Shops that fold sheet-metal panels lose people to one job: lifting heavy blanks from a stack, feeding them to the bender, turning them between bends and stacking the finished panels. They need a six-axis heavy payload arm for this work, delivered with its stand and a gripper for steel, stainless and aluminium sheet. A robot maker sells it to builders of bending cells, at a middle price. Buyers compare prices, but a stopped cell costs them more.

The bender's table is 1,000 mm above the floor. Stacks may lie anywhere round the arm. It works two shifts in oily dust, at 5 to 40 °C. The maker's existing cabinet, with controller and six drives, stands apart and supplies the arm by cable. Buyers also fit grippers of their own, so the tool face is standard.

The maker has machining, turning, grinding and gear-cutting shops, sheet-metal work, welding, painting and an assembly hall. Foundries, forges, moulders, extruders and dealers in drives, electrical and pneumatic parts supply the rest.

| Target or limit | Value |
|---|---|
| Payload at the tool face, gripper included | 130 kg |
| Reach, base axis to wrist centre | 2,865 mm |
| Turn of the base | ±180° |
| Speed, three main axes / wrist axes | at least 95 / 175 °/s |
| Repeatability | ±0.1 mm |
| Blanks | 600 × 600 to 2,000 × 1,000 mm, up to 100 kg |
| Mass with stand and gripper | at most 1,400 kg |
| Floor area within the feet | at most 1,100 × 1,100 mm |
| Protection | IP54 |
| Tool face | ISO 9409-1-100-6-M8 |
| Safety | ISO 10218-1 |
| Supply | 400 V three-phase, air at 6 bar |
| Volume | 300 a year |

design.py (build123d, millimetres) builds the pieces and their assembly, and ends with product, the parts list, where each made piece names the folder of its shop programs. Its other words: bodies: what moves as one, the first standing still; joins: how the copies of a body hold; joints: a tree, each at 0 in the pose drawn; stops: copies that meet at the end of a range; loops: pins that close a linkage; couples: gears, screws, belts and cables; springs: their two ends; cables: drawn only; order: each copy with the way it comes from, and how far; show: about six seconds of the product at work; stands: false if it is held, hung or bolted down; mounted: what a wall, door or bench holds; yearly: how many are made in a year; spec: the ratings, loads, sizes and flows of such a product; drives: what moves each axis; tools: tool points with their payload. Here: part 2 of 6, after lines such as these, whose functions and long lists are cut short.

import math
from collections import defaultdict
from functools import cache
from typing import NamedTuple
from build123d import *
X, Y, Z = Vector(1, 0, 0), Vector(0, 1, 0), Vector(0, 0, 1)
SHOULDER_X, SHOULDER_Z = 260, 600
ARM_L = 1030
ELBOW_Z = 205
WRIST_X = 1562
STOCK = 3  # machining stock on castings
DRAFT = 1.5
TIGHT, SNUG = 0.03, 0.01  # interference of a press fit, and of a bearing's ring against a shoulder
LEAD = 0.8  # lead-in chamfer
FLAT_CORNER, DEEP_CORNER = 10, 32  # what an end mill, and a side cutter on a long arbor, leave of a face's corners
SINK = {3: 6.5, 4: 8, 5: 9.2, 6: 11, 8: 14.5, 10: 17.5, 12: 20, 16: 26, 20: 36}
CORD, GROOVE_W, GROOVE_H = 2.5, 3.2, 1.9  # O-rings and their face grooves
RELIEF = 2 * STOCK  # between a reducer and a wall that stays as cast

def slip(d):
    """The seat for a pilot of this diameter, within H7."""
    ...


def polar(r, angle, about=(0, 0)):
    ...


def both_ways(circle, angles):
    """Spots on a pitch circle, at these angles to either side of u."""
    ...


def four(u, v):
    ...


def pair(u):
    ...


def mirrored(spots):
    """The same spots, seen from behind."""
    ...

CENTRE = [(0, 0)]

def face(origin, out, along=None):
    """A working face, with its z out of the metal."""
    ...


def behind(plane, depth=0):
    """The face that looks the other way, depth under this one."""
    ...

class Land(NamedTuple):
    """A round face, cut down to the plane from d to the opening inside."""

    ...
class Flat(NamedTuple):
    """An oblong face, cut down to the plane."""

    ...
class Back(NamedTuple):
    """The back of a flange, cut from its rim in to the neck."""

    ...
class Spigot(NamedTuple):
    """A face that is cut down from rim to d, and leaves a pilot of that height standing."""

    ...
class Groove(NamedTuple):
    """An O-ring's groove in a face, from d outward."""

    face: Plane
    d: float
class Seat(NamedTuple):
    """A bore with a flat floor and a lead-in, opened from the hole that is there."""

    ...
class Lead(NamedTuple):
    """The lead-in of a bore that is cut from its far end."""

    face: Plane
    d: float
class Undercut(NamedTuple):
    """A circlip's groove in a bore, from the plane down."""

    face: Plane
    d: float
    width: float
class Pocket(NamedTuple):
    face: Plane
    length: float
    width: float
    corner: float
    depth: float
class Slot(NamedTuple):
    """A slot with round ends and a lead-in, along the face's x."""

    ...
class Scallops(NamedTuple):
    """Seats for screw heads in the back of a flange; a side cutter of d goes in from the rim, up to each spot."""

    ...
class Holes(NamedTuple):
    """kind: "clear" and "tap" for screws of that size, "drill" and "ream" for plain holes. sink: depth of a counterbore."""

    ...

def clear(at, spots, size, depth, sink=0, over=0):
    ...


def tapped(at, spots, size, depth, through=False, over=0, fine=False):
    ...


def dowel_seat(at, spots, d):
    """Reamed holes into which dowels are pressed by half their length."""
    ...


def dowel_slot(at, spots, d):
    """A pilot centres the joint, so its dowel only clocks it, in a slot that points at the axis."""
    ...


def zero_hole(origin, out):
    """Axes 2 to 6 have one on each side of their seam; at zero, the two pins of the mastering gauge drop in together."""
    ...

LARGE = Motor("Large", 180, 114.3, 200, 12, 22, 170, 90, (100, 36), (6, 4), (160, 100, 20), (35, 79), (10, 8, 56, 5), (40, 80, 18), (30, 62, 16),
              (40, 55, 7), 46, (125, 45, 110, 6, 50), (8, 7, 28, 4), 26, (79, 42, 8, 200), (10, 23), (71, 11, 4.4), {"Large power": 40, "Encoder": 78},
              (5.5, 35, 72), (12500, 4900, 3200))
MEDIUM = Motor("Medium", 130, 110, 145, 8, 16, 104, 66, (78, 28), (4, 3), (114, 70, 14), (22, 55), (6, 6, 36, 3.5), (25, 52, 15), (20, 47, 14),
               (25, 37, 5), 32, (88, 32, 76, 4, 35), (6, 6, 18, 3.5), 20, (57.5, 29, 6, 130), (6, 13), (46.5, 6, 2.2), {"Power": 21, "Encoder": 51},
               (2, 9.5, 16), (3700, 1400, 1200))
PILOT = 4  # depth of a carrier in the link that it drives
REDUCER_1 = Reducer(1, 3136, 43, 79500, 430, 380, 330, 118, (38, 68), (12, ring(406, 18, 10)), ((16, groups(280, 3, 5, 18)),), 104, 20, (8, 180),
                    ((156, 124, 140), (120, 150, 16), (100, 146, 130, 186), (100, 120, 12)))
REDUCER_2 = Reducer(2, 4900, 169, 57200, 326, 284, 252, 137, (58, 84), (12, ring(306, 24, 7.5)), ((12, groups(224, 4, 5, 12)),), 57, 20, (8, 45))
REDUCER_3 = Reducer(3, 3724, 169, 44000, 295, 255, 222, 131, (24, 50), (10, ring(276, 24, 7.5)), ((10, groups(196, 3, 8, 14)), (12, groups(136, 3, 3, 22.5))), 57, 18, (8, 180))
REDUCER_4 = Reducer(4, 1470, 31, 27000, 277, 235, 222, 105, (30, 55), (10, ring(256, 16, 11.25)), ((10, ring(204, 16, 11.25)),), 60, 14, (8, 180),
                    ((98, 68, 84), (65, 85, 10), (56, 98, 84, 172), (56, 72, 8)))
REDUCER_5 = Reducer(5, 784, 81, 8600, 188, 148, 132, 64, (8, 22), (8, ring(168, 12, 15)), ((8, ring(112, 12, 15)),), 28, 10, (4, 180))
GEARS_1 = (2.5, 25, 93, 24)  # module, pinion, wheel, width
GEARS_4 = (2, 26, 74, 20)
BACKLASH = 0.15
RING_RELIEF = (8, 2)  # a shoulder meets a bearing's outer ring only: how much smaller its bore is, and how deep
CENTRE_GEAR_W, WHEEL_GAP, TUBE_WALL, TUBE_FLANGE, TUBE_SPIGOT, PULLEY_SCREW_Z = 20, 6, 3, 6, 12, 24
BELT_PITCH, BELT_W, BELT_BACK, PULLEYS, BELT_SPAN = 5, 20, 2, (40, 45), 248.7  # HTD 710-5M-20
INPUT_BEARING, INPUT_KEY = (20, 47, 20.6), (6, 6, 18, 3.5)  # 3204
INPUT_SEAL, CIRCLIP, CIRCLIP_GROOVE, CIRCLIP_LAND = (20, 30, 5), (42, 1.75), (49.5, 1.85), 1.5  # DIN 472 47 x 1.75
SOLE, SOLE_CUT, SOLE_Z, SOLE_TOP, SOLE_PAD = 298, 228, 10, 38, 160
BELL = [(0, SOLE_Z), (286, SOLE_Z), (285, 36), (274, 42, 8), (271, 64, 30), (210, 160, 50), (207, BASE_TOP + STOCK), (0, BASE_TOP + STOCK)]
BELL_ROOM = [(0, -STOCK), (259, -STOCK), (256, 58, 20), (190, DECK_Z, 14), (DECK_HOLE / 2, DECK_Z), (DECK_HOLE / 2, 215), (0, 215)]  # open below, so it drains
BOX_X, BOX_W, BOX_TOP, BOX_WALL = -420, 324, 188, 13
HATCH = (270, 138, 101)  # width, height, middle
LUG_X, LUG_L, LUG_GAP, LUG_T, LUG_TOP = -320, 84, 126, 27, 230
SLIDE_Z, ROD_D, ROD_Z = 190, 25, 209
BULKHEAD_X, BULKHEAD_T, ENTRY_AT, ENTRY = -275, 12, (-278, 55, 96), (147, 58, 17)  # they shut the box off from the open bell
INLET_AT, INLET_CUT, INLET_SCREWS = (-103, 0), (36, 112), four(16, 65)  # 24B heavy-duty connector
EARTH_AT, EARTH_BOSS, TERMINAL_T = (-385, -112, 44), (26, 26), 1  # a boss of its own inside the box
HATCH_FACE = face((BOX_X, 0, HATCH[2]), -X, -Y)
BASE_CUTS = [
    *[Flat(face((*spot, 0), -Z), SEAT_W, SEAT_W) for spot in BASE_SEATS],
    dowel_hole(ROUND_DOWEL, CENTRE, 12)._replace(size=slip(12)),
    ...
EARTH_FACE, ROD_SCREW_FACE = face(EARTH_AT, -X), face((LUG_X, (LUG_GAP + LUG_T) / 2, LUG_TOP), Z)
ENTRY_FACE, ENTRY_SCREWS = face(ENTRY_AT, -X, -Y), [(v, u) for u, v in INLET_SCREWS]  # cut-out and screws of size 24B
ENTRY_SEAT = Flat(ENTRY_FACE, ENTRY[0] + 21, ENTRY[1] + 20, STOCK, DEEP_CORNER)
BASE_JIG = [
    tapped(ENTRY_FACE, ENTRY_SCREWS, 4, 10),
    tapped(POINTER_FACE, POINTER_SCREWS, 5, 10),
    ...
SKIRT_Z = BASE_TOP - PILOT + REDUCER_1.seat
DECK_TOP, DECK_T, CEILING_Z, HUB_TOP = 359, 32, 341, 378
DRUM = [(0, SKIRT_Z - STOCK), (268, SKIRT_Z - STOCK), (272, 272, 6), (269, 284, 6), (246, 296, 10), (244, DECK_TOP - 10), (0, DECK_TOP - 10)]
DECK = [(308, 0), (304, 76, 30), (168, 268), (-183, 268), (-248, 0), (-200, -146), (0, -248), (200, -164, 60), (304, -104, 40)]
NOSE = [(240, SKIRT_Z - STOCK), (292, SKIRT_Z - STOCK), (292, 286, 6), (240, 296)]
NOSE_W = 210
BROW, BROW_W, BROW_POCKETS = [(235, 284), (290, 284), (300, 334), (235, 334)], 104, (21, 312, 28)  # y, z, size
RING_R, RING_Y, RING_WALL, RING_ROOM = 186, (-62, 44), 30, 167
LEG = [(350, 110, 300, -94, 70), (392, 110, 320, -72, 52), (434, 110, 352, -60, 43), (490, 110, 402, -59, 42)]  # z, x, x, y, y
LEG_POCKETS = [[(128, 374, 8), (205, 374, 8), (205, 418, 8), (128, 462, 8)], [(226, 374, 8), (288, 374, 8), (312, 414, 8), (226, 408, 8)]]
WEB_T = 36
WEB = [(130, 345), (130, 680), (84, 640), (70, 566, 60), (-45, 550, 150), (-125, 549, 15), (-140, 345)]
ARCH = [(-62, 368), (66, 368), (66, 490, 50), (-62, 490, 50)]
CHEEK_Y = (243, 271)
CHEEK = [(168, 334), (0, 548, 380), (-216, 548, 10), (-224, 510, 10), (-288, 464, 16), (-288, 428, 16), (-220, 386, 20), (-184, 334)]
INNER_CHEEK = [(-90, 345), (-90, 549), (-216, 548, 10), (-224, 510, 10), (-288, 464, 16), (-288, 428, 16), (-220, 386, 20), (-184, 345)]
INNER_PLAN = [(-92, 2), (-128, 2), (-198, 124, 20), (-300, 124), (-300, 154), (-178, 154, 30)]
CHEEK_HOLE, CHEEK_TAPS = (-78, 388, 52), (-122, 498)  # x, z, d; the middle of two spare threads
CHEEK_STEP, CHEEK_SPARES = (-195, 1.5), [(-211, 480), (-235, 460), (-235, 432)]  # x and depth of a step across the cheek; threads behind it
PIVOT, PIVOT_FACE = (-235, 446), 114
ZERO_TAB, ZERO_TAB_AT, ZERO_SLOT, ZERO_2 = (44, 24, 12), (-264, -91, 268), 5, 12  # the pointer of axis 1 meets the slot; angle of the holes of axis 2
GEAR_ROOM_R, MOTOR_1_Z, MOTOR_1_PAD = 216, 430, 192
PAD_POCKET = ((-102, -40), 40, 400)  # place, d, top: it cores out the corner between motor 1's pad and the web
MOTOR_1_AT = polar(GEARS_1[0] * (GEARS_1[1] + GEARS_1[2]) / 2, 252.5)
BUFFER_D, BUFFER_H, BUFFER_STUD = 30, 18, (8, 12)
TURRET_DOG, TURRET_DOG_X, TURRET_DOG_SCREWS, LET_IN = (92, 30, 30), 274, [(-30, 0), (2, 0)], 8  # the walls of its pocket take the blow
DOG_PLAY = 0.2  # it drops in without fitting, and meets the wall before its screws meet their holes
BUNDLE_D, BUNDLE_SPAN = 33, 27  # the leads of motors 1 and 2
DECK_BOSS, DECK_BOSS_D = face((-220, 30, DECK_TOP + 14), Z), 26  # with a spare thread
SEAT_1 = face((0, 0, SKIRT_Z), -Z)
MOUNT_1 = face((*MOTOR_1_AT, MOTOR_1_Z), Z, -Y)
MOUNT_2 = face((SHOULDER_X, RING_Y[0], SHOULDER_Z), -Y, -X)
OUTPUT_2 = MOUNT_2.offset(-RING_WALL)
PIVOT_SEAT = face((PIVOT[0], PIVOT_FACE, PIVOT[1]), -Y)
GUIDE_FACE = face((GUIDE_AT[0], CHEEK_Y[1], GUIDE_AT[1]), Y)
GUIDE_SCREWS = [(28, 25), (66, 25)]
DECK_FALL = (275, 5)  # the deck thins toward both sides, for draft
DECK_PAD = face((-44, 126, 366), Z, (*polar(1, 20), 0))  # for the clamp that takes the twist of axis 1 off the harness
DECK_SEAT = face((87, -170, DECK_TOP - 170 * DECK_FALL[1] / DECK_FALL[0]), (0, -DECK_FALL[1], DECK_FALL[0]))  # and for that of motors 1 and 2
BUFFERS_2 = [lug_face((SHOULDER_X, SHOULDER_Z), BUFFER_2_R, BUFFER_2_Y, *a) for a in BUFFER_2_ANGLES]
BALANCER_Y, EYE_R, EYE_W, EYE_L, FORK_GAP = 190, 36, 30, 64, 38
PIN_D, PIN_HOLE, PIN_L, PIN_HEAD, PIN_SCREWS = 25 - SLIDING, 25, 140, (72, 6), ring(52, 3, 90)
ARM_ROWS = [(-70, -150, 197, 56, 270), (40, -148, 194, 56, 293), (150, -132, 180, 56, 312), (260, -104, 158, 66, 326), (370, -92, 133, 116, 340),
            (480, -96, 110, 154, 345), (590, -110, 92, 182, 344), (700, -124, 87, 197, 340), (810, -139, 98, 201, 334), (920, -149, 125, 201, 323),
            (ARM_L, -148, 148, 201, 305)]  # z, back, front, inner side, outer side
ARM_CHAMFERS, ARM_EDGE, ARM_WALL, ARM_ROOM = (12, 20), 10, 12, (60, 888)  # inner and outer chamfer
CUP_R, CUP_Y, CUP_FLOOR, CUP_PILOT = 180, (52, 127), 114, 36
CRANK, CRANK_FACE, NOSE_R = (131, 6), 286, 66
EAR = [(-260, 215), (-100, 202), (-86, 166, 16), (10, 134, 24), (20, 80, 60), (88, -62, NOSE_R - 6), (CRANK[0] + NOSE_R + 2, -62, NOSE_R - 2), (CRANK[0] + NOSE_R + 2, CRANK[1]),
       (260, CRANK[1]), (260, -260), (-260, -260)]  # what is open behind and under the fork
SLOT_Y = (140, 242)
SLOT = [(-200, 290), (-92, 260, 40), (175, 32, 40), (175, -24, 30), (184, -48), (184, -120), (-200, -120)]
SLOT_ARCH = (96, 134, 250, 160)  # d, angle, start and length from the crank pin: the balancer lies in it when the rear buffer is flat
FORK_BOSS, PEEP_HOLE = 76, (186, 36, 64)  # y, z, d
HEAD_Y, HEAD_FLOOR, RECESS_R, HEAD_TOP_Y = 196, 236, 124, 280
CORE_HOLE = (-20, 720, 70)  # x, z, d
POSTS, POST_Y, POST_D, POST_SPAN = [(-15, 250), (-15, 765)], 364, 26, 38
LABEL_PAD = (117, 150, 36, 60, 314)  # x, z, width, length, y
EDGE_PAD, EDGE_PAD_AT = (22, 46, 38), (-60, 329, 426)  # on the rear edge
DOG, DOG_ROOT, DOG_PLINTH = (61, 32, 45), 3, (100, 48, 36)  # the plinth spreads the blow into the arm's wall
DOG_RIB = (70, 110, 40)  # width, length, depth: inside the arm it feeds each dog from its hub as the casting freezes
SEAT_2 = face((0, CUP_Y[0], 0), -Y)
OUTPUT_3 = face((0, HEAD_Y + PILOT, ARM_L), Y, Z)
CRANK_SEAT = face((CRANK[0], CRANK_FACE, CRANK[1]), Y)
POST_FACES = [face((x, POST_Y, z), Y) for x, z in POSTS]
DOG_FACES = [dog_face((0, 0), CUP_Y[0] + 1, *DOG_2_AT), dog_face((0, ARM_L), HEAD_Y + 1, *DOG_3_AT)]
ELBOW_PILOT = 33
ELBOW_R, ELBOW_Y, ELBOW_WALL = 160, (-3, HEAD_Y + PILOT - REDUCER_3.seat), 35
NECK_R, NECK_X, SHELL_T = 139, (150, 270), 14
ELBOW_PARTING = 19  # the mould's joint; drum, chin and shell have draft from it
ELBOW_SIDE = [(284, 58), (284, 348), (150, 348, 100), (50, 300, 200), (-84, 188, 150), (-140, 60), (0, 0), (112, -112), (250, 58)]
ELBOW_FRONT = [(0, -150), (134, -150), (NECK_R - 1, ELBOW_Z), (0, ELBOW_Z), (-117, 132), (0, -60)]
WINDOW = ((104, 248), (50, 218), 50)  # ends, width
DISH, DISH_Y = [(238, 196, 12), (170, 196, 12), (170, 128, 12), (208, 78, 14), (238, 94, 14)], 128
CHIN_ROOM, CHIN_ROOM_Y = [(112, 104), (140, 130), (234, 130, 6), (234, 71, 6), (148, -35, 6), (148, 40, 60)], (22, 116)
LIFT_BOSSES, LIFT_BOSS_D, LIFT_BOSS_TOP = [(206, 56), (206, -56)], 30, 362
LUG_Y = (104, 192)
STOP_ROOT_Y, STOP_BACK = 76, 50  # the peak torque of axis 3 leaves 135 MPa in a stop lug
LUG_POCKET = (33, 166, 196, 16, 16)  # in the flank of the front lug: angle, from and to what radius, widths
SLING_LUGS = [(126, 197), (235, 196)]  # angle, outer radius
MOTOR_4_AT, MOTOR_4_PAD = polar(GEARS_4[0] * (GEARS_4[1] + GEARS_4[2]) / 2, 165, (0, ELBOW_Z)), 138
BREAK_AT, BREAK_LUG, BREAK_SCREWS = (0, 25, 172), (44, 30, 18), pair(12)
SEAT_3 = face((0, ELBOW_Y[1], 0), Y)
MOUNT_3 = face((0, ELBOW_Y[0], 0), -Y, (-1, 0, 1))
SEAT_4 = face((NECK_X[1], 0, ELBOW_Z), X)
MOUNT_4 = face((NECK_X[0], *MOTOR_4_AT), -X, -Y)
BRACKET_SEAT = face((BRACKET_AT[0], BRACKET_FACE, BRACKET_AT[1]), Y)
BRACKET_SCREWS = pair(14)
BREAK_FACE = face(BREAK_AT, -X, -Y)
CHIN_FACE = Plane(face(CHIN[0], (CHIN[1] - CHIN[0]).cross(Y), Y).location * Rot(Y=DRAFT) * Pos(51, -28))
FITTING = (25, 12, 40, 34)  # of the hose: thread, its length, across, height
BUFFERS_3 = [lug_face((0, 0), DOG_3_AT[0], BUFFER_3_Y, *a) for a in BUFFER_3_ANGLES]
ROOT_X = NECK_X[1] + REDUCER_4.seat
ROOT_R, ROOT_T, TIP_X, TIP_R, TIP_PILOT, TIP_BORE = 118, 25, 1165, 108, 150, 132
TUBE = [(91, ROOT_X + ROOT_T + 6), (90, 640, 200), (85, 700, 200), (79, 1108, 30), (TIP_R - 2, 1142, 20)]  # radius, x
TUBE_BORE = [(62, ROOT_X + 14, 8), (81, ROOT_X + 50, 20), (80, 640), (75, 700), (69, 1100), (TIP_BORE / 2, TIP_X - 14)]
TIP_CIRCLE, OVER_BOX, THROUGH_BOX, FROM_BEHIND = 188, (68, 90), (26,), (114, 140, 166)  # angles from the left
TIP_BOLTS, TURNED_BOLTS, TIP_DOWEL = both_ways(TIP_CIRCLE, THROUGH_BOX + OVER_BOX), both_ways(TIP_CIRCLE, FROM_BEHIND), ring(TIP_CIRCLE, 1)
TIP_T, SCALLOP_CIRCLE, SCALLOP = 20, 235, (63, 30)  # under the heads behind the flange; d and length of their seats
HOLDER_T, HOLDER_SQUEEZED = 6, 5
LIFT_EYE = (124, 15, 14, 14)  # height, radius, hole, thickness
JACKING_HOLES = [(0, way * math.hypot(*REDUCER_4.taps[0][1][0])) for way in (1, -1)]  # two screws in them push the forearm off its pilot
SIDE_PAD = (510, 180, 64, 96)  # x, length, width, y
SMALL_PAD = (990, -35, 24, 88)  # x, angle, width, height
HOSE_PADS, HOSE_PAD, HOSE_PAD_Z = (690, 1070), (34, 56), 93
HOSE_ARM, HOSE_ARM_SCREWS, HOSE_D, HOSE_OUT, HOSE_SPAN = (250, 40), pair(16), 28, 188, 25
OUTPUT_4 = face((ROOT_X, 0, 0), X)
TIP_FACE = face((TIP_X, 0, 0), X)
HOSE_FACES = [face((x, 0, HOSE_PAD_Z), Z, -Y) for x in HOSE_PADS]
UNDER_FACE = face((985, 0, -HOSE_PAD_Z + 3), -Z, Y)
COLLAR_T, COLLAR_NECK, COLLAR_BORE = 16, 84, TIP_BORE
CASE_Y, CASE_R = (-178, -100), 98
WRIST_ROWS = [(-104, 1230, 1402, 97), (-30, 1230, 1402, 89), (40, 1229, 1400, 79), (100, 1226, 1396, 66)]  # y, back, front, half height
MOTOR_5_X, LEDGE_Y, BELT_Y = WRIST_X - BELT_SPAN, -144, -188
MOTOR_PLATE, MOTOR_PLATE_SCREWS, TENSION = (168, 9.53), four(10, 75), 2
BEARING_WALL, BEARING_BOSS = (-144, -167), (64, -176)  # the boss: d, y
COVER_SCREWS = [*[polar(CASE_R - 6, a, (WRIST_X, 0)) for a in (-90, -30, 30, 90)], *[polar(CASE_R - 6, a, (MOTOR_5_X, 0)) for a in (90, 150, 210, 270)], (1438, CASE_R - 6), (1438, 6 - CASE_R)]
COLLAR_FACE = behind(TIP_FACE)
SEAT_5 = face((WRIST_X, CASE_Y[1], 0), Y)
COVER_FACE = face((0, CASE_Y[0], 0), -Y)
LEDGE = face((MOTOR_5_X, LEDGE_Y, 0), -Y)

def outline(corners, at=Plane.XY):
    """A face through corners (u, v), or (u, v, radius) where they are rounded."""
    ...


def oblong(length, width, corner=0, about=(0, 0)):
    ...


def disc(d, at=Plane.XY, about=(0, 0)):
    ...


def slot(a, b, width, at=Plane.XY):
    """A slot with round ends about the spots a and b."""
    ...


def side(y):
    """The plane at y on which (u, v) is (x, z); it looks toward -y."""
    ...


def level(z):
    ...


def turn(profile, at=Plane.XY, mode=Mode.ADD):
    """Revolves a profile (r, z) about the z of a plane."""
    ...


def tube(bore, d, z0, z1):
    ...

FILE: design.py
def stepped(start, outside, inside=(), lead=0.5):
    """The profile of a turned piece from its steps (d, up to z), with the outer corners chamfered."""

    def stairs(steps):
        levels = [start, *(z for _, z in steps)]
        return [(d / 2, z) for (d, top), bottom in zip(steps, levels) for z in (bottom, top)]

    corners = stairs(outside) + stairs(inside or [(0, outside[-1][1])])[::-1]
    profile = []
    for a, b, c in zip([corners[-1], *corners], corners, [*corners[1:], corners[0]]):
        before, after = Vector(a) - Vector(b), Vector(c) - Vector(b)
        if lead and b[0] > 0 and after.cross(before).Z > 0 and min(before.length, after.length) > 2.2 * lead:
            profile += [tuple(round(n, 3) for n in Vector(b) + way.normalized() * lead)[:2] for way in (before, after)]
        else:
            profile.append(b)
    return profile


def pad(base, height, edge=0, taper=DRAFT):
    """A drafted block on a face, with its far edges rounded."""
    with BuildPart() as block:
        extrude(base if height > 0 else -base, abs(height), taper=taper)
        if edge:
            way = base.normal_at() * height
            fillet(block.faces().sort_by(Axis((0, 0, 0), way))[-1].edges(), edge)
    return block.part


def blend(piece, radius):
    """Rounds the root of the feature that was added last."""
    fillet(piece.edges(Select.NEW), radius)


def bored(holes):
    """The profile of one hole of a pattern."""
    r, floor = holes.d / 2, -holes.drilled
    wall = [(r, holes.over), (r, floor)]
    if holes.kind in ("tap", "ream"):
        wall = [(holes.size / 2, holes.over), (holes.size / 2, -holes.depth)] + ([] if holes.through else [(r, -holes.depth), (r, floor)])
    if holes.sink:
        wall = [(SINK[holes.size] / 2, holes.over), (SINK[holes.size] / 2, -holes.sink), (r, -holes.sink), (r, floor)]
    return [(0, holes.over), *dict.fromkeys(wall), (0, floor - (0 if holes.through else 0.6 * r))]


def machine(*cuts):
    """Takes machined features out of the piece in hand."""
    for cut in cuts:
        match cut:
            case Land():
                turn(tube(0, cut.d, 0, cut.over + 1), cut.face, Mode.SUBTRACT)
            case Back():
                turn(tube(cut.neck, cut.d, 0, cut.over), cut.face, Mode.SUBTRACT)
            case Spigot():
                r, top = cut.d / 2, cut.height
                turn([(r, 0), (cut.rim / 2, 0), (cut.rim / 2, top), (r - LEAD, top), (r, top - LEAD)], cut.face, Mode.SUBTRACT)
            case Groove():
                turn(tube(cut.d, cut.d + 2 * GROOVE_W, -GROOVE_H, 0), cut.face, Mode.SUBTRACT)
            case Flat():
                extrude(outline(oblong(cut.length, cut.width, cut.corner), cut.face), cut.over + 1, mode=Mode.SUBTRACT)
            case Pocket():
                extrude(outline(oblong(cut.length, cut.width, cut.corner), cut.face), -cut.depth, mode=Mode.SUBTRACT)
            case Slot():
                extrude(outline(oblong(cut.length, cut.width, cut.width / 2), cut.face), -cut.depth, mode=Mode.SUBTRACT)
                loft([outline(oblong(cut.length + 2 * k, cut.width + 2 * k, cut.width / 2 + k), cut.face.offset(k - cut.lead)) for k in (0, cut.lead)], ruled=True, mode=Mode.SUBTRACT)
            case Scallops():
                for spot in cut.spots:
                    extrude(disc(cut.d, cut.face, spot), cut.over, mode=Mode.SUBTRACT)
            case Seat():
                r = cut.d / 2
                mouth = [(r + cut.lead, 0), (r, -cut.lead)] if cut.lead else [(r, 0)]
                turn([(0, 0), *mouth, (r, -cut.depth), (0, -cut.depth)], cut.face, Mode.SUBTRACT)
            case Lead():
                turn([(0, 0), (cut.d / 2 + LEAD, 0), (cut.d / 2, -LEAD), (0, -LEAD)], cut.face, Mode.SUBTRACT)
            case Undercut():
                turn(tube(0, cut.d, -cut.width, 0), cut.face, Mode.SUBTRACT)
            case Holes():
                hole = Solid.revolve(outline(bored(cut), Plane.XZ), 360, Axis.Z)
                add([hole.moved(cut.face.location * Pos(spot)) for spot in cut.spots], mode=Mode.SUBTRACT)


def teeth(module, count, z):
    """An involute gear's outline, with a tooth on the x axis."""
    pitch, tip, root = (module * (count / 2 + k) for k in (0, 1, -1.25))
    base = pitch * math.cos(math.radians(20))
    involute = lambda r: math.degrees(math.tan(a := math.acos(base / max(r, base))) - a)
    half = lambda r: 90 / count - math.degrees(BACKLASH / 2 / pitch) + involute(pitch) - involute(r)
    radii = [root + (tip - root) * k / 4 for k in range(5)]
    edges = []
    for k in range(count):
        middle, step = 360 * k / count, 360 / count
        up, down = ([Vector(*polar(r, middle + way * half(r)), z) for r in radii] for way in (-1, 1))
        edges += [Edge.make_spline(up), Edge.make_three_point_arc(up[-1], (*polar(tip, middle), z), down[-1]), Edge.make_spline(down[::-1]),
                  Edge.make_three_point_arc(down[0], (*polar(root, middle + step / 2), z), (*polar(root, middle + step - half(root)), z))]
    return Face(Wire(edges))


def strip(corners, thickness, radius):
    """The section of a bent strip. corners: the line of its left side; all bends are square."""
    left, right = [], []
    for k, corner in enumerate(corners):
        ways = [(Vector(b) - Vector(a)).normalized() for a, b in zip(corners[max(k - 1, 0) : k + 1], corners[max(k - 1, 0) + 1 : k + 2])]
        across = Vector(corner) + sum((Vector(w.Y, -w.X) for w in ways), Vector()) * thickness
        radii = [(), ()] if len(ways) < 2 else [(radius,), (radius + thickness,)][:: 1 if ways[0].cross(ways[1]).Z > 0 else -1]
        left.append((*corner, *radii[0]))
        right.append((across.X, across.Y, *radii[1]))
    return left + right[::-1]


def plugged(at, wall):
    """A grease port through a wall, for a screw plug that is set in sealant."""
    return tapped(at, CENTRE, 10, wall, True, over=6)


# ================================================================ cuts that every joint shares
def case_seat(at, unit, depth, rim):
    """Face, pilot bore, threads and dowel slot for a reducer's case."""
    size, spots = unit.bolts
    return [Land(at, rim, unit.body - 2 * STOCK), Seat(at, slip(unit.body), depth, unit.body - 2 * STOCK), tapped(at, spots, size, 2 * size + 3), case_dowel(at, unit)]


def case_dowel(at, unit):
    return dowel_slot(at, unit.case_dowel, unit.dowel[0])


def carrier_seat(output, unit, rim, hole):
    """Face and pilot recess for a reducer's carrier."""
    return [Land(behind(output, PILOT), rim, hole), Seat(behind(output, PILOT), slip(unit.carrier), PILOT, hole)]


def carrier_dowel(output, unit):
    return dowel_slot(behind(output), mirrored(unit.carrier_dowel), unit.dowel[0])


def motor_taps(at, motor):
    return tapped(at, motor.mounts, motor.screw, 1.5 * motor.screw + 4)


def motor_seat(at, motor, wall):
    """Pilot bore and threads for a motor beside its reducer."""
    return [Seat(at, slip(motor.pilot), wall, motor.pilot - 2 * STOCK), motor_taps(at, motor)]


def coaxial_seat(at, motor, wall, taps=None):
    """The same for a motor in line: its bore is cut through the wall in one set-up with the reducer's seat."""
    d = slip(motor.pilot)
    return [Seat(behind(at, wall), d, wall + STOCK + 1, motor.pilot - 2 * STOCK, 0), Lead(at, d), taps or motor_taps(at, motor)]


def rim_hole(centre, r, angle, y):
    """A zero hole in a rim round a pitching axis."""
    (x, z), (u, w) = polar(r, angle, centre), polar(1, angle)
    return zero_hole((x, y, z), (u, 0, w))


def gear_seats(at, unit):
    """Seat of the centre gear's bearing, the relief for its inner ring, and the seat of the seal on the guard tube."""
    (_, bearing, (d, *_), seal), (less, relief) = unit.hollow, RING_RELIEF
    floor = at.offset(-bearing[2])
    return [Seat(at, bearing[1] - SNUG, bearing[2], d + 4), Seat(floor, bearing[1] - less, relief, d + 4, 0), Seat(floor.offset(-relief), seal[1], seal[2] + 1, d + 4, 0.5)]


def wheel_top(unit, gears):
    """How far the centre wheel's far face lies under the carrier's face."""
    return unit.length + WHEEL_GAP + gears[3]


# ================================================================ base
@cache
def base_skin():
    corner = [(SOLE, SOLE_CUT), (SOLE_CUT, SOLE)]
    with BuildPart() as skin:
        plan = [(*tuple(Vector(c).rotate(Axis.Z, 90 * k))[:2], 30) for k in range(4) for c in corner]
        add(pad(outline(plan, level(SOLE_Z)), SOLE_TOP - SOLE_Z, 6, 3))
        for a, b in four(1, 1):  # the base stands on a pad at each corner
            plan = [(a * u, b * v, r) for (u, v), r in zip([(SOLE, SOLE_PAD), *corner, (SOLE_PAD, SOLE), (SOLE_PAD, SOLE_CUT), (SOLE_CUT, SOLE_PAD)], (6, 30, 30, 6, 6, 6))]
            add(pad(outline(plan, level(SOLE_Z)), -SOLE_Z - STOCK, taper=3))
        turn(BELL)
        blend(skin, 6)
        add(pad(outline(oblong(300, BOX_W, 12, (BOX_X - 5 + 150, 0)), level(SOLE_Z)), BOX_TOP - SOLE_Z, 8, 1))
        blend(skin, 3)
        add(pad(outline(oblong(LUG_L + 6, LUG_GAP + 2 * LUG_T + 6, 8, (LUG_X, 0)), level(BOX_TOP - 2)), SLIDE_Z + STOCK - BOX_TOP + 2))
        for way in (1, -1):
            lug = [outline(oblong(length, LUG_T + STOCK + flare, 5, (LUG_X, way * (LUG_GAP + LUG_T - STOCK) / 2)), level(z)) for length, flare, z in ((LUG_L, 2, BOX_TOP), (LUG_L - 22, 0, LUG_TOP))]
            loft(lug)
    return skin.part


@cache
def base_room():
    with BuildPart() as room:
        turn(BELL_ROOM)
        front = Plane.YZ.offset(-120)
        extrude(outline(oblong(BOX_W - 2 * BOX_WALL - 4, BOX_TOP - SOLE_Z - 2 * BOX_WALL - 6, 12, (0, 96)), front), BOX_X + 22 + 120)
        extrude(outline(oblong(*HATCH[:2], 10), HATCH_FACE), 26, both=True)
        extrude(outline(oblong(EARTH_BOSS[0], 46, 8, (0, 11)), EARTH_FACE), -EARTH_BOSS[1], mode=Mode.SUBTRACT)
        extrude(outline(oblong(BOX_W, 2 * BOX_TOP), Plane.YZ.offset(BULKHEAD_X)), BULKHEAD_T, mode=Mode.SUBTRACT)
        extrude(outline(oblong(ENTRY[0] + 1, ENTRY[1] + 2, 10), ENTRY_FACE.offset(STOCK)), -BULKHEAD_T, mode=Mode.SUBTRACT)
        extrude(outline(oblong(*INLET_CUT[::-1], 5), ENTRY_FACE), 2 * BULKHEAD_T, both=True)
    return room.part


def make_base():
    with BuildPart() as base:
        add(base_skin())
        add(base_room(), mode=Mode.SUBTRACT)
        machine(*BASE_CUTS, ENTRY_SEAT, *BASE_JIG)
    return base.part


# ================================================================ turret
HUB_FACE_1 = SEAT_1.offset(REDUCER_1.seat - wheel_top(REDUCER_1, GEARS_1) - 2)
CARRIER_2_SCREWS = clear(MOUNT_2, REDUCER_2.taps[0][1], 12, RING_WALL, sink=13)
TURRET_DOG_FACE = face((TURRET_DOG_X, 0, SKIRT_Z + LET_IN), -Z)
TURRET_PLUGS = [face((*polar(180, a), DECK_TOP - 3), Z) for a in (100, 320)]
MOTOR_1_FACE = Flat(MOUNT_1, MOTOR_1_PAD + 2, MOTOR_1_PAD + 46, 9, DEEP_CORNER)
MOTOR_1_PILOT, MOTOR_1_TAPS = motor_seat(MOUNT_1, LARGE, 32)
TURRET_CUTS = [
    *case_seat(SEAT_1, REDUCER_1, 38, 600),
    Land(HUB_FACE_1, 199, REDUCER_1.hollow[2][0] + 4),
    *gear_seats(HUB_FACE_1, REDUCER_1),
    Pocket(TURRET_DOG_FACE.offset(LET_IN), TURRET_DOG[0] + 1, TURRET_DOG[1] + DOG_PLAY, 4, LET_IN),
    tapped(TURRET_DOG_FACE, TURRET_DOG_SCREWS, 12, 21, over=LET_IN),
    Pocket(face(Vector(ZERO_TAB_AT) - (ZERO_TAB[0] / 2, 0, 1), -Z), 18, ZERO_SLOT, ZERO_SLOT / 2, ZERO_TAB[2] + 2),
    MOTOR_1_FACE,
    MOTOR_1_PILOT,
    *carrier_seat(OUTPUT_2, REDUCER_2, 300, LARGE.pilot - 2 * STOCK),
    carrier_dowel(OUTPUT_2, REDUCER_2),
    Land(MOUNT_2, 310, LARGE.pilot - 2 * STOCK),
    *coaxial_seat(MOUNT_2, LARGE, RING_WALL, tapped(MOUNT_2, LARGE.mounts, LARGE.screw, RING_WALL, True)),
    CARRIER_2_SCREWS,
    Land(PIVOT_SEAT, FORK_BOSS + 6),
]
TURRET_JIG = [
    MOTOR_1_TAPS,
    Holes(PIVOT_SEAT, CENTRE, "ream", PIN_HOLE, PIN_L + 4),
    tapped(PIVOT_SEAT, PIN_SCREWS, 6, 14),
    tapped(GUIDE_FACE, GUIDE_SCREWS, 8, 14),
    tapped(face((CHEEK_TAPS[0], CHEEK_Y[1], CHEEK_TAPS[1]), Y), pair(18), 8, 14),
    tapped(face((0, CHEEK_Y[1] - CHEEK_STEP[1], 0), Y), mirrored(CHEEK_SPARES), 5, 5),
    tapped(DECK_PAD, pair(POST_SPAN), 8, 13),
    tapped(DECK_BOSS, CENTRE, 8, 13),
    tapped(DECK_SEAT, pair(BUNDLE_SPAN), 6, 9),
    rim_hole((SHOULDER_X, SHOULDER_Z), RING_R - 1, ZERO_2, -33),
    *[tapped(at, CENTRE, BUFFER_STUD[0], 15) for at in BUFFERS_2],
    *[plugged(at, DECK_TOP - CEILING_Z + 2) for at in TURRET_PLUGS],
]


def crowned(x0, x1, y0, y1, corner):
    """An oblong whose ends lean in from y = 0 by the draft."""
    lean = math.tan(math.radians(DRAFT))
    return [(x1, 0), (x1 - lean * y1, y1, corner), (x0 + lean * y1, y1, corner), (x0, 0), (x0 - lean * y0, y0, corner), (x1 + lean * y0, y0, corner)]


def stop_lug(at, inward, width, back):
    """The outline (x, z) of a lug behind a buffer's face; it reaches inward toward the axis."""
    out = (at.origin - inward[0]).cross(Y).cross(Y).normalized() * -1
    radial = at.z_dir.cross(Y) * (1 if at.z_dir.cross(Y).dot(out) > 0 else -1)
    spots = [(-inward[1], 0), (width / 2, 0), (width / 2, -back * 0.6), (-inward[1], -back * 1.3)]
    return [(p.X, p.Z) for p in (at.origin + radial * u + at.z_dir * v for u, v in spots)]


@cache
def turret_skin():
    axis_2 = face((SHOULDER_X, 0, SHOULDER_Z), Y)
    with BuildPart() as deck:
        extrude(outline(DECK, level(DECK_TOP)), -DECK_T)
        y, fall = DECK_FALL
        thin = [(0, DECK_TOP), (y, DECK_TOP - fall), (y, DECK_TOP - DECK_T + fall), (0, DECK_TOP - DECK_T), (-y, DECK_TOP - DECK_T + fall), (-y, DECK_TOP - fall)]
        extrude(outline(thin, Plane.YZ), 400, both=True, mode=Mode.INTERSECT)
    with BuildPart() as inner:
        extrude(outline(INNER_CHEEK, side(0)), -200)
        extrude(outline(INNER_PLAN), 600, mode=Mode.INTERSECT)
    with BuildPart() as skin:
        turn(DRUM)
        add(deck.part)
        turn([(0, 345), (96, 345), (88, HUB_TOP - 4, 8), (0, HUB_TOP + 4)])
        blend(skin, 8)
        for way in (1, -1):
            add(pad(outline(NOSE, side(0)), way * NOSE_W / 2))
            add(pad(outline(BROW, side(0)), way * BROW_W / 2))
            add(pad(outline(WEB, side(0)), way * WEB_T / 2, 6))
        loft([outline(crowned(*row[1:], 10), level(row[0])) for row in LEG])
        y0, y1 = RING_Y[0] - STOCK, RING_Y[1]
        turn([(0, y0), (150, y0), (RING_R - 2, y0 + 5, 6), (RING_R, 0), (RING_R - 1.5, y1, 4), (0, y1)], axis_2)
        block = oblong(MOTOR_1_PAD, MOTOR_1_Z + STOCK + 6 - 335, 12, (MOTOR_1_AT[0], (MOTOR_1_Z + STOCK + 6 + 335) / 2))
        add(pad(outline(block, side(0)), MOTOR_1_PAD / 2 - MOTOR_1_AT[1] - 4, 10))
        add(inner.part)
        add(pad(outline(CHEEK, side(CHEEK_Y[0])), CHEEK_Y[0] - CHEEK_Y[1], 5))
        extrude(outline(oblong(120, 260, 0, (CHEEK_STEP[0] - 60, PIVOT[1])), side(CHEEK_Y[1] + 1)), CHEEK_STEP[1] + 1, mode=Mode.SUBTRACT)
        extrude(outline(oblong(2 * POST_SPAN + 24, 28, 8), DECK_PAD), -14)
        extrude(disc(DECK_BOSS_D, DECK_BOSS), -20)
        blend(skin, 3)
        extrude(outline(oblong(*ZERO_TAB[:2], 4), face(ZERO_TAB_AT, Z)), ZERO_TAB[2])
        for y0, y1 in ((PIVOT_FACE - STOCK, BALANCER_Y - FORK_GAP / 2), (BALANCER_Y + FORK_GAP / 2, CHEEK_Y[0] + 2)):
            extrude(disc(FORK_BOSS - 8 * (y0 > BALANCER_Y), side(y0), PIVOT), y0 - y1)
            blend(skin, 5)
        for at in BUFFERS_2:
            extrude(outline(stop_lug(at, (axis_2.origin, 30), 36, 44), side(2)), -RING_Y[1] + 3)
    return skin.part

@cache
def turret_room():
    """The gear room, the reducer's recess, the arch for the harness and the pockets in the leg."""
    pilot, hole, hub = REDUCER_1.body / 2 - STOCK, REDUCER_1.hollow[2][0] / 2 + 2, HUB_FACE_1.origin.Z - STOCK
    with BuildPart() as room:
        turn([(0, SKIRT_Z - 10), (pilot, SKIRT_Z - 10), (pilot, SKIRT_Z + 36), (GEAR_ROOM_R, SKIRT_Z + 40, 8), (GEAR_ROOM_R, CEILING_Z - 2, 12), (100, CEILING_Z),
              (92, hub), (hole, hub), (hole, MOTOR_1_Z + 15), (0, MOTOR_1_Z + 15)])
        hole = LARGE.pilot / 2 - STOCK
        turn([(0, -110), (hole + 6, -110), (hole + 6, -72), (76, -62, 8), (76, -30, 8), (hole, -30), (hole, 12), (0, 12)], MOUNT_1)
        spot, d, top = PAD_POCKET
        add(pad(disc(d, level(CEILING_Z - 10), spot), top - CEILING_Z + 10, 8))
        floor = -RING_WALL - PILOT - STOCK
        turn([(0, 12), (hole, 12), (hole, floor), (146, floor), (152, floor + 6), (RING_ROOM - 1, floor + 6, 8), (RING_ROOM, -120), (0, -120)], MOUNT_2)
        extrude(outline([(x, max(z, HUB_TOP + 6), *r) for x, z, *r in ARCH], side(-WEB_T / 2 - 1)), -WEB_T - 24)
        for pocket in LEG_POCKETS:
            extrude(outline(pocket, side(10)), -80)
            extrude(outline(pocket, side(-20)), 90)
        y, z, size = BROW_POCKETS
        for way in (1, -1):
            extrude(outline(oblong(size, size, 4, (way * y, z)), Plane.YZ.offset(262)), 50)
        extrude(disc(CHEEK_HOLE[2], side(CHEEK_Y[0] - 5), CHEEK_HOLE[:2]), -45)
    return room.part


def make_turret():
    with BuildPart() as turret:
        add(turret_skin())
        add(turret_room(), mode=Mode.SUBTRACT)
        machine(*TURRET_CUTS, *TURRET_JIG)
    return turret.part


# ================================================================ lower arm
HEAD_SCREWS = [clear(OUTPUT_3.offset(HEAD_FLOOR - HEAD_Y - PILOT), spots, size, HEAD_FLOOR - HEAD_Y - PILOT, sink=size + 1) for size, spots in REDUCER_3.taps]
ARM_PLUGS = [face((x, CUP_Y[1], z), Y) for x, z in ((20, -110), (-105, 30))]
ARM_FACE_2, ARM_SEAT_2, CASE_2_TAPS, CASE_2_SLOT = case_seat(SEAT_2, REDUCER_2, CUP_PILOT + 2, 2 * CUP_R + 4)
ARM_RIM_3, ARM_SEAT_3 = carrier_seat(OUTPUT_3, REDUCER_3, 268, 110)
ARM_CUTS = [Land(CRANK_SEAT, FORK_BOSS + 2, over=12), *[Land(at.shift_origin(at.from_local_coords(spot)), POST_D + 4) for at in POST_FACES for spot in pair(POST_SPAN)]]
ARM_SLOTS = [CASE_2_SLOT, carrier_dowel(OUTPUT_3, REDUCER_3)]
ARM_JIG = [
    CASE_2_TAPS,
    rim_hole((0, 0), 196, ZERO_2, 90),
    rim_hole((0, ARM_L), -ARM_ROWS[-1][1], 180, 228),
    Holes(CRANK_SEAT, CENTRE, "ream", PIN_HOLE, PIN_L + 4),
    tapped(CRANK_SEAT, PIN_SCREWS, 6, 14),
    *[tapped(at, pair(POST_SPAN), 8, 16) for at in POST_FACES],
    *[plugged(at, CUP_Y[1] - CUP_FLOOR) for at in ARM_PLUGS],
]


def arm_section(back, front, inner, outer, wall=0):
    """A box with chamfered corners; its sides lean in from x = 0 by the draft."""
    back, front, inner, outer = back + wall, front - wall, inner + wall, outer - wall
    lean, (small, large) = math.tan(math.radians(DRAFT)), (c - wall / 2 for c in ARM_CHAMFERS)
    half = lambda x, way: [(x - way * small, inner + lean * abs(x), ARM_EDGE), (x, inner + small + lean * abs(x), ARM_EDGE),
                           (x, outer - large - lean * abs(x), ARM_EDGE), (x - way * large, outer - lean * abs(x), ARM_EDGE)]
    return [(0, inner), *half(front, 1), (0, outer), *half(back, -1)[::-1]]


def stop_dog(at):
    with BuildPart() as dog:
        add(pad(outline(oblong(*DOG_PLINTH[:2], 10), at), -DOG_PLINTH[2], 6))
        add(pad(outline(oblong(*DOG[:2], 5), at.offset(-1)), DOG[2] + 1, 2))
        blend(dog, DOG_ROOT)
    return dog.part


@cache
def arm_skin():
    with BuildPart() as skin:
        loft([outline(arm_section(*row[1:]), level(row[0])) for row in ARM_ROWS])
        revolve(outline(arm_section(*ARM_ROWS[-1][1:])[:6], level(ARM_L)), Axis((0, 0, ARM_L), -Y), 180)
        slope = [(ARM_ROWS[-1][4] + 1, ARM_L), (HEAD_TOP_Y, ARM_L + 150), (340, ARM_L + 150), (340, ARM_L)]
        extrude(outline(slope, Plane.YZ), 160, both=True, mode=Mode.SUBTRACT)
        extrude(outline(EAR, side(CUP_Y[1] - 1)), -260, mode=Mode.SUBTRACT)
        extrude(outline([(-260, 60), (30, 60), *EAR[5:]], side(0)), -CUP_Y[1], mode=Mode.SUBTRACT)
        turn([(0, CUP_Y[0] - STOCK), (CUP_R, CUP_Y[0] - STOCK), (CUP_R, CUP_Y[1], 10), (0, CUP_Y[1])], face((0, 0, 0), Y))
        turn(tube(0, 262, -PILOT - STOCK, 12), OUTPUT_3)
        extrude(disc(FORK_BOSS, CRANK_SEAT.offset(STOCK)), -36)
        for at in DOG_FACES:
            add(stop_dog(at))
        for at in POST_FACES:
            for spot in pair(POST_SPAN):
                extrude(disc(POST_D, at.offset(STOCK), spot), -46)
        x, z, width, length, y = LABEL_PAD
        extrude(outline(oblong(width, length, 5, (x, z)), side(y)), 14)
        add(pad(outline(oblong(*EDGE_PAD[:2], 4), face(EDGE_PAD_AT, -X)), EDGE_PAD[2], 2))
    return skin.part


@cache
def arm_room():
    """The hollow of the arm, the balancer's slot, the reducer's cup and the recess at the elbow."""
    with BuildPart() as room:
        loft([outline(arm_section(*row[1:], ARM_WALL), level(row[0])) for row in ARM_ROWS[1:-1]])
        extrude(disc(2 * (ARM_L - ARM_ROOM[1]), side(0), (0, ARM_L)), -400, mode=Mode.SUBTRACT)
        extrude(disc(2 * CUP_R, side(0)), -SLOT_Y[0] - 1, mode=Mode.SUBTRACT)
        extrude(outline(SLOT, side(SLOT_Y[0])), SLOT_Y[0] - SLOT_Y[1])
        d, angle, start, length = SLOT_ARCH
        (x, z), (dx, dz) = polar(start, angle, CRANK), polar(1, angle)
        extrude(disc(d, face((x, BALANCER_Y, z), (dx, 0, dz), Y)), length)
        for y0, y1 in ((100, BALANCER_Y - FORK_GAP / 2), (BALANCER_Y + FORK_GAP / 2, 300)):
            extrude(disc(FORK_BOSS, side(y0), CRANK), y0 - y1, mode=Mode.SUBTRACT)
        for at in DOG_FACES:
            add(stop_dog(at), mode=Mode.SUBTRACT)
            add(pad(outline(oblong(*DOG_RIB[:2], 10, (0, DOG_RIB[1] / 2)), at), -DOG_RIB[2], 6), mode=Mode.SUBTRACT)
        extrude(disc(PEEP_HOLE[2], Plane.YZ.offset(140), PEEP_HOLE[:2]), 70)
        extrude(disc(CORE_HOLE[2], side(170), CORE_HOLE[:2]), -60)
        pilot, relief, depth = REDUCER_2.body / 2 - STOCK, REDUCER_2.body / 2 + RELIEF, CUP_FLOOR - CUP_Y[0]
        turn([(0, 12), (pilot, 12), (pilot, -CUP_PILOT), (relief, -CUP_PILOT), (relief, -depth, 6), (0, -depth)], SEAT_2)
        floor = HEAD_FLOOR - HEAD_Y - PILOT
        turn([(0, floor), (RECESS_R - 3, floor, 6), (RECESS_R, 140), (0, 140)], OUTPUT_3)
        turn([(0, -14), (56, -14), (52, 14, 6), (0, 14)], OUTPUT_3)
    return room.part


def make_lower_arm():
    with BuildPart() as arm:
        add(arm_skin())
        add(arm_room(), mode=Mode.SUBTRACT)
        machine(ARM_FACE_2, ARM_SEAT_2, ARM_RIM_3, ARM_SEAT_3, *ARM_SLOTS, *ARM_CUTS, *HEAD_SCREWS, *ARM_JIG)
    return arm.part


# ================================================================ elbow housing
HUB_FACE_4 = SEAT_4.offset(REDUCER_4.seat - wheel_top(REDUCER_4, GEARS_4) - 2)
ELBOW_PLUGS = [(face((210, DISH_Y, 165), Y), 24), (face((200, 0, ELBOW_Z + NECK_R), Z), 26),  # an inlet and an outlet for each gear room
               (face((0, 56, -ELBOW_R - 1), -Z), 36), (face((-ELBOW_R - 1, 56, 0), -X), 36)]
MOTOR_4_FACE = Flat(MOUNT_4, MOTOR_4_PAD + 12, MOTOR_4_PAD + 12, STOCK, DEEP_CORNER)
MOTOR_4_PILOT, MOTOR_4_TAPS = motor_seat(MOUNT_4, MEDIUM, 22)
ELBOW_CUTS = [
    *case_seat(SEAT_3, REDUCER_3, ELBOW_PILOT + 2, 304),
    Flat(BRACKET_SEAT, 58, 36, 4),
    tapped(BRACKET_SEAT, BRACKET_SCREWS, 6, 12),
    Land(MOUNT_3, 264, LARGE.pilot - 2 * STOCK),
    *coaxial_seat(MOUNT_3, LARGE, ELBOW_WALL + STOCK),
    *case_seat(SEAT_4, REDUCER_4, 52, 300),
    Land(HUB_FACE_4, 116, REDUCER_4.hollow[2][0] + 4),
    *gear_seats(HUB_FACE_4, REDUCER_4),
    MOTOR_4_FACE,
    MOTOR_4_PILOT,
]
ELBOW_JIG = [
    MOTOR_4_TAPS,
    *[tapped(at, CENTRE, BUFFER_STUD[0], 15) for at in BUFFERS_3],
    *[tapped(face((*spot, LIFT_BOSS_TOP), Z), CENTRE, 12, 18) for spot in LIFT_BOSSES],
    *[plugged(*port) for port in ELBOW_PLUGS],
    tapped(BREAK_FACE, BREAK_SCREWS, 6, 11),
    tapped(CHIN_FACE, CENTRE, FITTING[0], 22, True, fine=True),  # the air line's way into the hose
    rim_hole((0, 0), ELBOW_R - 1.5, 180, 132),
    zero_hole((NECK_X[1] - 14, 0, ELBOW_Z + NECK_R), Z),
]


def sector(angle, r0, r1, w0, w1):
    """A trapezium that stands out from an axis at an angle."""
    return [tuple(Vector(r, w).rotate(Axis.Z, angle))[:2] for r, w in ((r0, -w0 / 2), (r1, -w1 / 2), (r1, w1 / 2), (r0, w0 / 2))]


@cache
def elbow_body():
    """Neck, chin and shell as one drafted block."""
    with BuildPart() as flanks:
        add([pad(outline(ELBOW_SIDE, side(ELBOW_PARTING)), way * 180) for way in (1, -1)])
    with BuildPart() as body:
        turn(tube(0, 2 * NECK_R, -150, NECK_X[1] + STOCK), face((0, 0, ELBOW_Z), X))
        extrude(outline(ELBOW_FRONT, Plane.YZ.offset(-150)), NECK_X[1] + 150 - 10)
        add(flanks.part, mode=Mode.INTERSECT)
        add(pad(outline(DISH, side(DISH_Y)), -12, taper=-15), mode=Mode.SUBTRACT)
    return body.part


@cache
def elbow_skin():
    back = NECK_X[0] + 4
    with BuildPart() as skin:
        add(elbow_body())
        # the bay behind the gear room, where motor 4 and the leads lie
        inside = NECK_R - SHELL_T
        bay = [(-200, -200), (inside - 6, -200), (inside, ELBOW_Z), *[polar(inside, a, (0, ELBOW_Z)) for a in (25, 50, 72)], (44, 400), (-200, 400)]
        extrude(outline(bay, Plane.YZ.offset(back)), -400, mode=Mode.SUBTRACT)
        y0, y1 = ELBOW_Y[0] - STOCK, ELBOW_Y[1] + STOCK
        turn([(0, y0), (122, y0), (ELBOW_R + 2, 10, 14), (ELBOW_R - 2, y1 - 6, 3), (143, y1), (0, y1)], face((0, 0, 0), Y))
        with BuildPart() as seat:
            extrude(outline(oblong(MOTOR_4_PAD - 2, MOTOR_4_PAD - 2, 14), MOUNT_4.offset(STOCK)), -84)
            fillet(seat.faces().sort_by(Axis.X)[-1].edges(), 12)
        add(seat.part)
        extrude(slot(*WINDOW, side(60)), -100, mode=Mode.SUBTRACT)
        add(pad(outline(oblong(54, 32, 6), BRACKET_SEAT.offset(STOCK - 30)), 30))
        extrude(outline(oblong(*BREAK_LUG[:2], 5, (0, -6)), BREAK_FACE), -BREAK_LUG[2])
        for spot in LIFT_BOSSES:
            extrude(disc(LIFT_BOSS_D, level(LIFT_BOSS_TOP), spot), -44)
            blend(skin, 5)
        for (angle, r), top in zip(SLING_LUGS, (LUG_Y[1], ELBOW_Y[1] - 4)):
            extrude(outline(sector(angle, 154, r, 66, 30), side(LUG_Y[0])), LUG_Y[0] - top)
        extrude(outline(sector(SLING_LUGS[0][0], 164, SLING_LUGS[0][1] - 7, 36, 18), side(LUG_Y[1])), 40, mode=Mode.SUBTRACT)
        for at in BUFFERS_3:
            extrude(outline(stop_lug(at, (Vector(), 64), 36, STOP_BACK), side(STOP_ROOT_Y)), STOP_ROOT_Y - ELBOW_Y[1] + 4)
            extrude(outline(stop_lug(at, (Vector(), 18), 36, STOP_BACK * 0.8), side(ELBOW_Y[1] - 4)), ELBOW_Y[1] - 4 - LUG_Y[1])
        add(pad(outline([(*corner, 4) for corner in sector(*LUG_POCKET)], side(ELBOW_Y[1] - 4)), LUG_POCKET[3], taper=3), mode=Mode.SUBTRACT)
    return skin.part


@cache
def elbow_room():
    """The hollow chin, and the rooms of reducer 3 and of the gears of axis 4"""
    with BuildPart() as room:
        extrude(outline(CHIN_ROOM, side(CHIN_ROOM_Y[0])), CHIN_ROOM_Y[0] - CHIN_ROOM_Y[1])
        turn(tube(0, 2 * NECK_R - 18, NECK_X[0], NECK_X[1]), face((0, 0, ELBOW_Z), X), Mode.SUBTRACT)
        pilot, hole, floor = REDUCER_3.body / 2 - STOCK, LARGE.pilot / 2 - STOCK, ELBOW_Y[0] + ELBOW_WALL
        relief, step = REDUCER_3.body / 2 + RELIEF, ELBOW_Y[1] - ELBOW_PILOT
        turn([(0, -20), (hole, -20), (hole, floor), (relief, floor, 16), (relief, step), (pilot, step), (pilot, ELBOW_Y[1] + 15), (0, ELBOW_Y[1] + 15)], face((0, 0, 0), Y))
        pilot, hole, hub = REDUCER_4.body / 2 - STOCK, REDUCER_4.hollow[2][0] / 2 + 2, HUB_FACE_4.origin.X + STOCK
        turn([(0, 135), (hole, 135), (hole, hub), (54, hub), (58, NECK_X[0] + 24, 5), (pilot, NECK_X[0] + 24, 10), (pilot, NECK_X[1] + 15), (0, NECK_X[1] + 15)], face((0, 0, ELBOW_Z), X))
        hole = MEDIUM.pilot / 2 - STOCK
        turn([(0, 12), (hole, 12), (hole, -24), (36, -28), (36, -70, 8), (0, -70)], MOUNT_4)
    return room.part


def make_elbow_housing():
    with BuildPart() as housing:
        add(elbow_skin())
        add(elbow_room(), mode=Mode.SUBTRACT)
        machine(*ELBOW_CUTS, *ELBOW_JIG)
    return housing.part


# ================================================================ forearm
ROOT_SCREWS = clear(OUTPUT_4.offset(ROOT_T), REDUCER_4.taps[0][1], 10, ROOT_T)
TURNED_SCREWS = clear(behind(TIP_FACE, TIP_T), TURNED_BOLTS, 8, TIP_T)
FOREARM_CUTS = [
    *carrier_seat(OUTPUT_4, REDUCER_4, 2 * ROOT_R + 6, 2 * TUBE_BORE[0][0]),
    carrier_dowel(OUTPUT_4, REDUCER_4),
    Back(ROOT_SCREWS.face, 2 * ROOT_R + 6, 2 * TUBE[0][0] + 4),
    ROOT_SCREWS._replace(face=behind(OUTPUT_4)),
    tapped(behind(OUTPUT_4), JACKING_HOLES, 8, ROOT_T, True),
    Land(TIP_FACE, 2 * (LIFT_EYE[0] + LIFT_EYE[1] + 4), TIP_BORE),
    Holes(TIP_FACE, [(0, LIFT_EYE[0])], "drill", LIFT_EYE[2], LIFT_EYE[3], True),
    Seat(TIP_FACE, slip(TIP_PILOT), PILOT + HOLDER_SQUEEZED, TIP_BORE),
    tapped(TIP_FACE, TIP_BOLTS, 8, 17),
    Scallops(TURNED_SCREWS.face, both_ways(SCALLOP_CIRCLE, FROM_BEHIND), *SCALLOP),
    TURNED_SCREWS._replace(face=TIP_FACE),
    dowel_seat(TIP_FACE, TIP_DOWEL, 8),
    *[cut for at in HOSE_FACES for cut in (Flat(at, HOSE_PAD[1] + 8, HOSE_PAD[0] + 8), tapped(at, HOSE_ARM_SCREWS, 6, 11))],
]
FOREARM_JIG = [zero_hole((ROOT_X + ROOT_T / 2, 0, ROOT_R), Z)]


@cache
def forearm_skin():
    axis = face((0, 0, 0), X)
    with BuildPart() as skin:
        turn([(0, ROOT_X - PILOT - STOCK), (ROOT_R, ROOT_X - PILOT - STOCK), (ROOT_R, ROOT_X + ROOT_T + 1), *TUBE, (TIP_R, TIP_X + STOCK), (0, TIP_X + STOCK)], axis)
        extrude(outline([(-44, 88), (44, 88), (0, LIFT_EYE[0] + 1.75 * LIFT_EYE[1], LIFT_EYE[1])], TIP_FACE.offset(STOCK - 1)), -LIFT_EYE[3] - STOCK + 1)
        x, length, width, y = SIDE_PAD
        add(pad(slot((x - (length - width) / 2, 0), (x + (length - width) / 2, 0), width + 6, side(y - 18)), -18, 2, 12))
        blend(skin, 4)
        for at in (*(f.offset(STOCK) for f in HOSE_FACES), UNDER_FACE):
            add(pad(outline(oblong(HOSE_PAD[1] + 2, HOSE_PAD[0] + 2, 8), at.offset(-26)), 26, taper=2))
            blend(skin, 4)
        x, angle, width, height = SMALL_PAD
        add(pad(outline(oblong(width + 4, width + 4, 5), face((x, *polar(height - 14, angle)), (0, *polar(1, angle)))), 14, 2, 8))
        blend(skin, 4)
    return skin.part


@cache
def forearm_room():
    with BuildPart() as room:
        turn([(0, ROOT_X - 20), (TUBE_BORE[0][0], ROOT_X - 20), *TUBE_BORE, (TUBE_BORE[-1][0], TIP_X + 20), (0, TIP_X + 20)], face((0, 0, 0), X))
    return room.part


def make_forearm():
    with BuildPart() as forearm:
        add(forearm_skin())
        add(forearm_room(), mode=Mode.SUBTRACT)
        machine(*FOREARM_CUTS, *FOREARM_JIG)
    return forearm.part


# ================================================================ wrist housing and its cover
CASE_5_SCREWS = clear(face((WRIST_X, CASE_Y[0], 0), -Y), REDUCER_5.bolts[1], 8, CASE_Y[1] - CASE_Y[0], sink=19)
COLLAR_SCREWS = clear(TIP_FACE.offset(COLLAR_T), TIP_BOLTS, 8, COLLAR_T)
CASE_MIDDLE, CASE_SIZE = (MOTOR_5_X + WRIST_X) / 2, (BELT_SPAN + 2 * CASE_R + 8, 2 * CASE_R + 8)
INPUT_SEAT = face((WRIST_X, BEARING_WALL[0], 0), Y)
INPUT_FLOOR = INPUT_SEAT.offset(-CIRCLIP_LAND - CIRCLIP_GROOVE[1] - INPUT_BEARING[2])  # the bearing's shoulder
SEAL_FLOOR = INPUT_FLOOR.offset(-1 - INPUT_SEAL[2])
WRIST_PLUGS = [face((WRIST_X, -140, way * CASE_R), Z * way) for way in (1, -1)]
ACCESS_FACES = [face((WRIST_ROWS[-1][2], *spot), X) for spot in both_ways(TIP_CIRCLE, THROUGH_BOX)]
WRIST_CUTS = [
    Land(COLLAR_FACE.offset(PILOT), TIP_PILOT + 10, COLLAR_BORE),
    Spigot(COLLAR_FACE, TIP_PILOT, PILOT, 2 * TIP_R + 6),
    Back(COLLAR_SCREWS.face, 2 * TIP_R + 6, 2 * COLLAR_NECK + 3, 6),
    COLLAR_SCREWS._replace(face=COLLAR_FACE),
    tapped(COLLAR_FACE, TURNED_BOLTS, 8, COLLAR_T, True),
    dowel_slot(COLLAR_FACE, TIP_DOWEL, 8),
    Land(SEAT_5, 2 * CASE_R + 4, REDUCER_5.body - 2 * STOCK),
    Seat(SEAT_5, slip(REDUCER_5.body), CASE_Y[1] - BEARING_WALL[0]),
    case_dowel(SEAT_5, REDUCER_5),
    Seat(INPUT_SEAT, INPUT_BEARING[1] - TIGHT, INPUT_SEAT.origin.Y - INPUT_FLOOR.origin.Y, lead=0.5),
    Undercut(INPUT_SEAT.offset(-CIRCLIP_LAND), *CIRCLIP_GROOVE),
    Seat(INPUT_FLOOR, INPUT_BEARING[1] - 7, 1, lead=0),
    Seat(INPUT_FLOOR.offset(-1), INPUT_SEAL[1], INPUT_SEAL[2], lead=0.5),
    Seat(SEAL_FLOOR, INPUT_SEAL[0] + 4, STOCK + 3, lead=0),
    Flat(face((CASE_MIDDLE, CASE_Y[0], 0), -Y), *CASE_SIZE),
    Land(face((WRIST_X, BEARING_BOSS[1], 0), -Y), BEARING_BOSS[0] + 4, INPUT_SEAL[0] + 4),
    Seat(LEDGE.offset(LEDGE_Y - CASE_Y[0]), MOTOR_PLATE[0] + 2 * TENSION + 1, LEDGE_Y - CASE_Y[0], MEDIUM.side, 0),
    CASE_5_SCREWS,
    tapped(COVER_FACE, COVER_SCREWS, 5, 12),
]
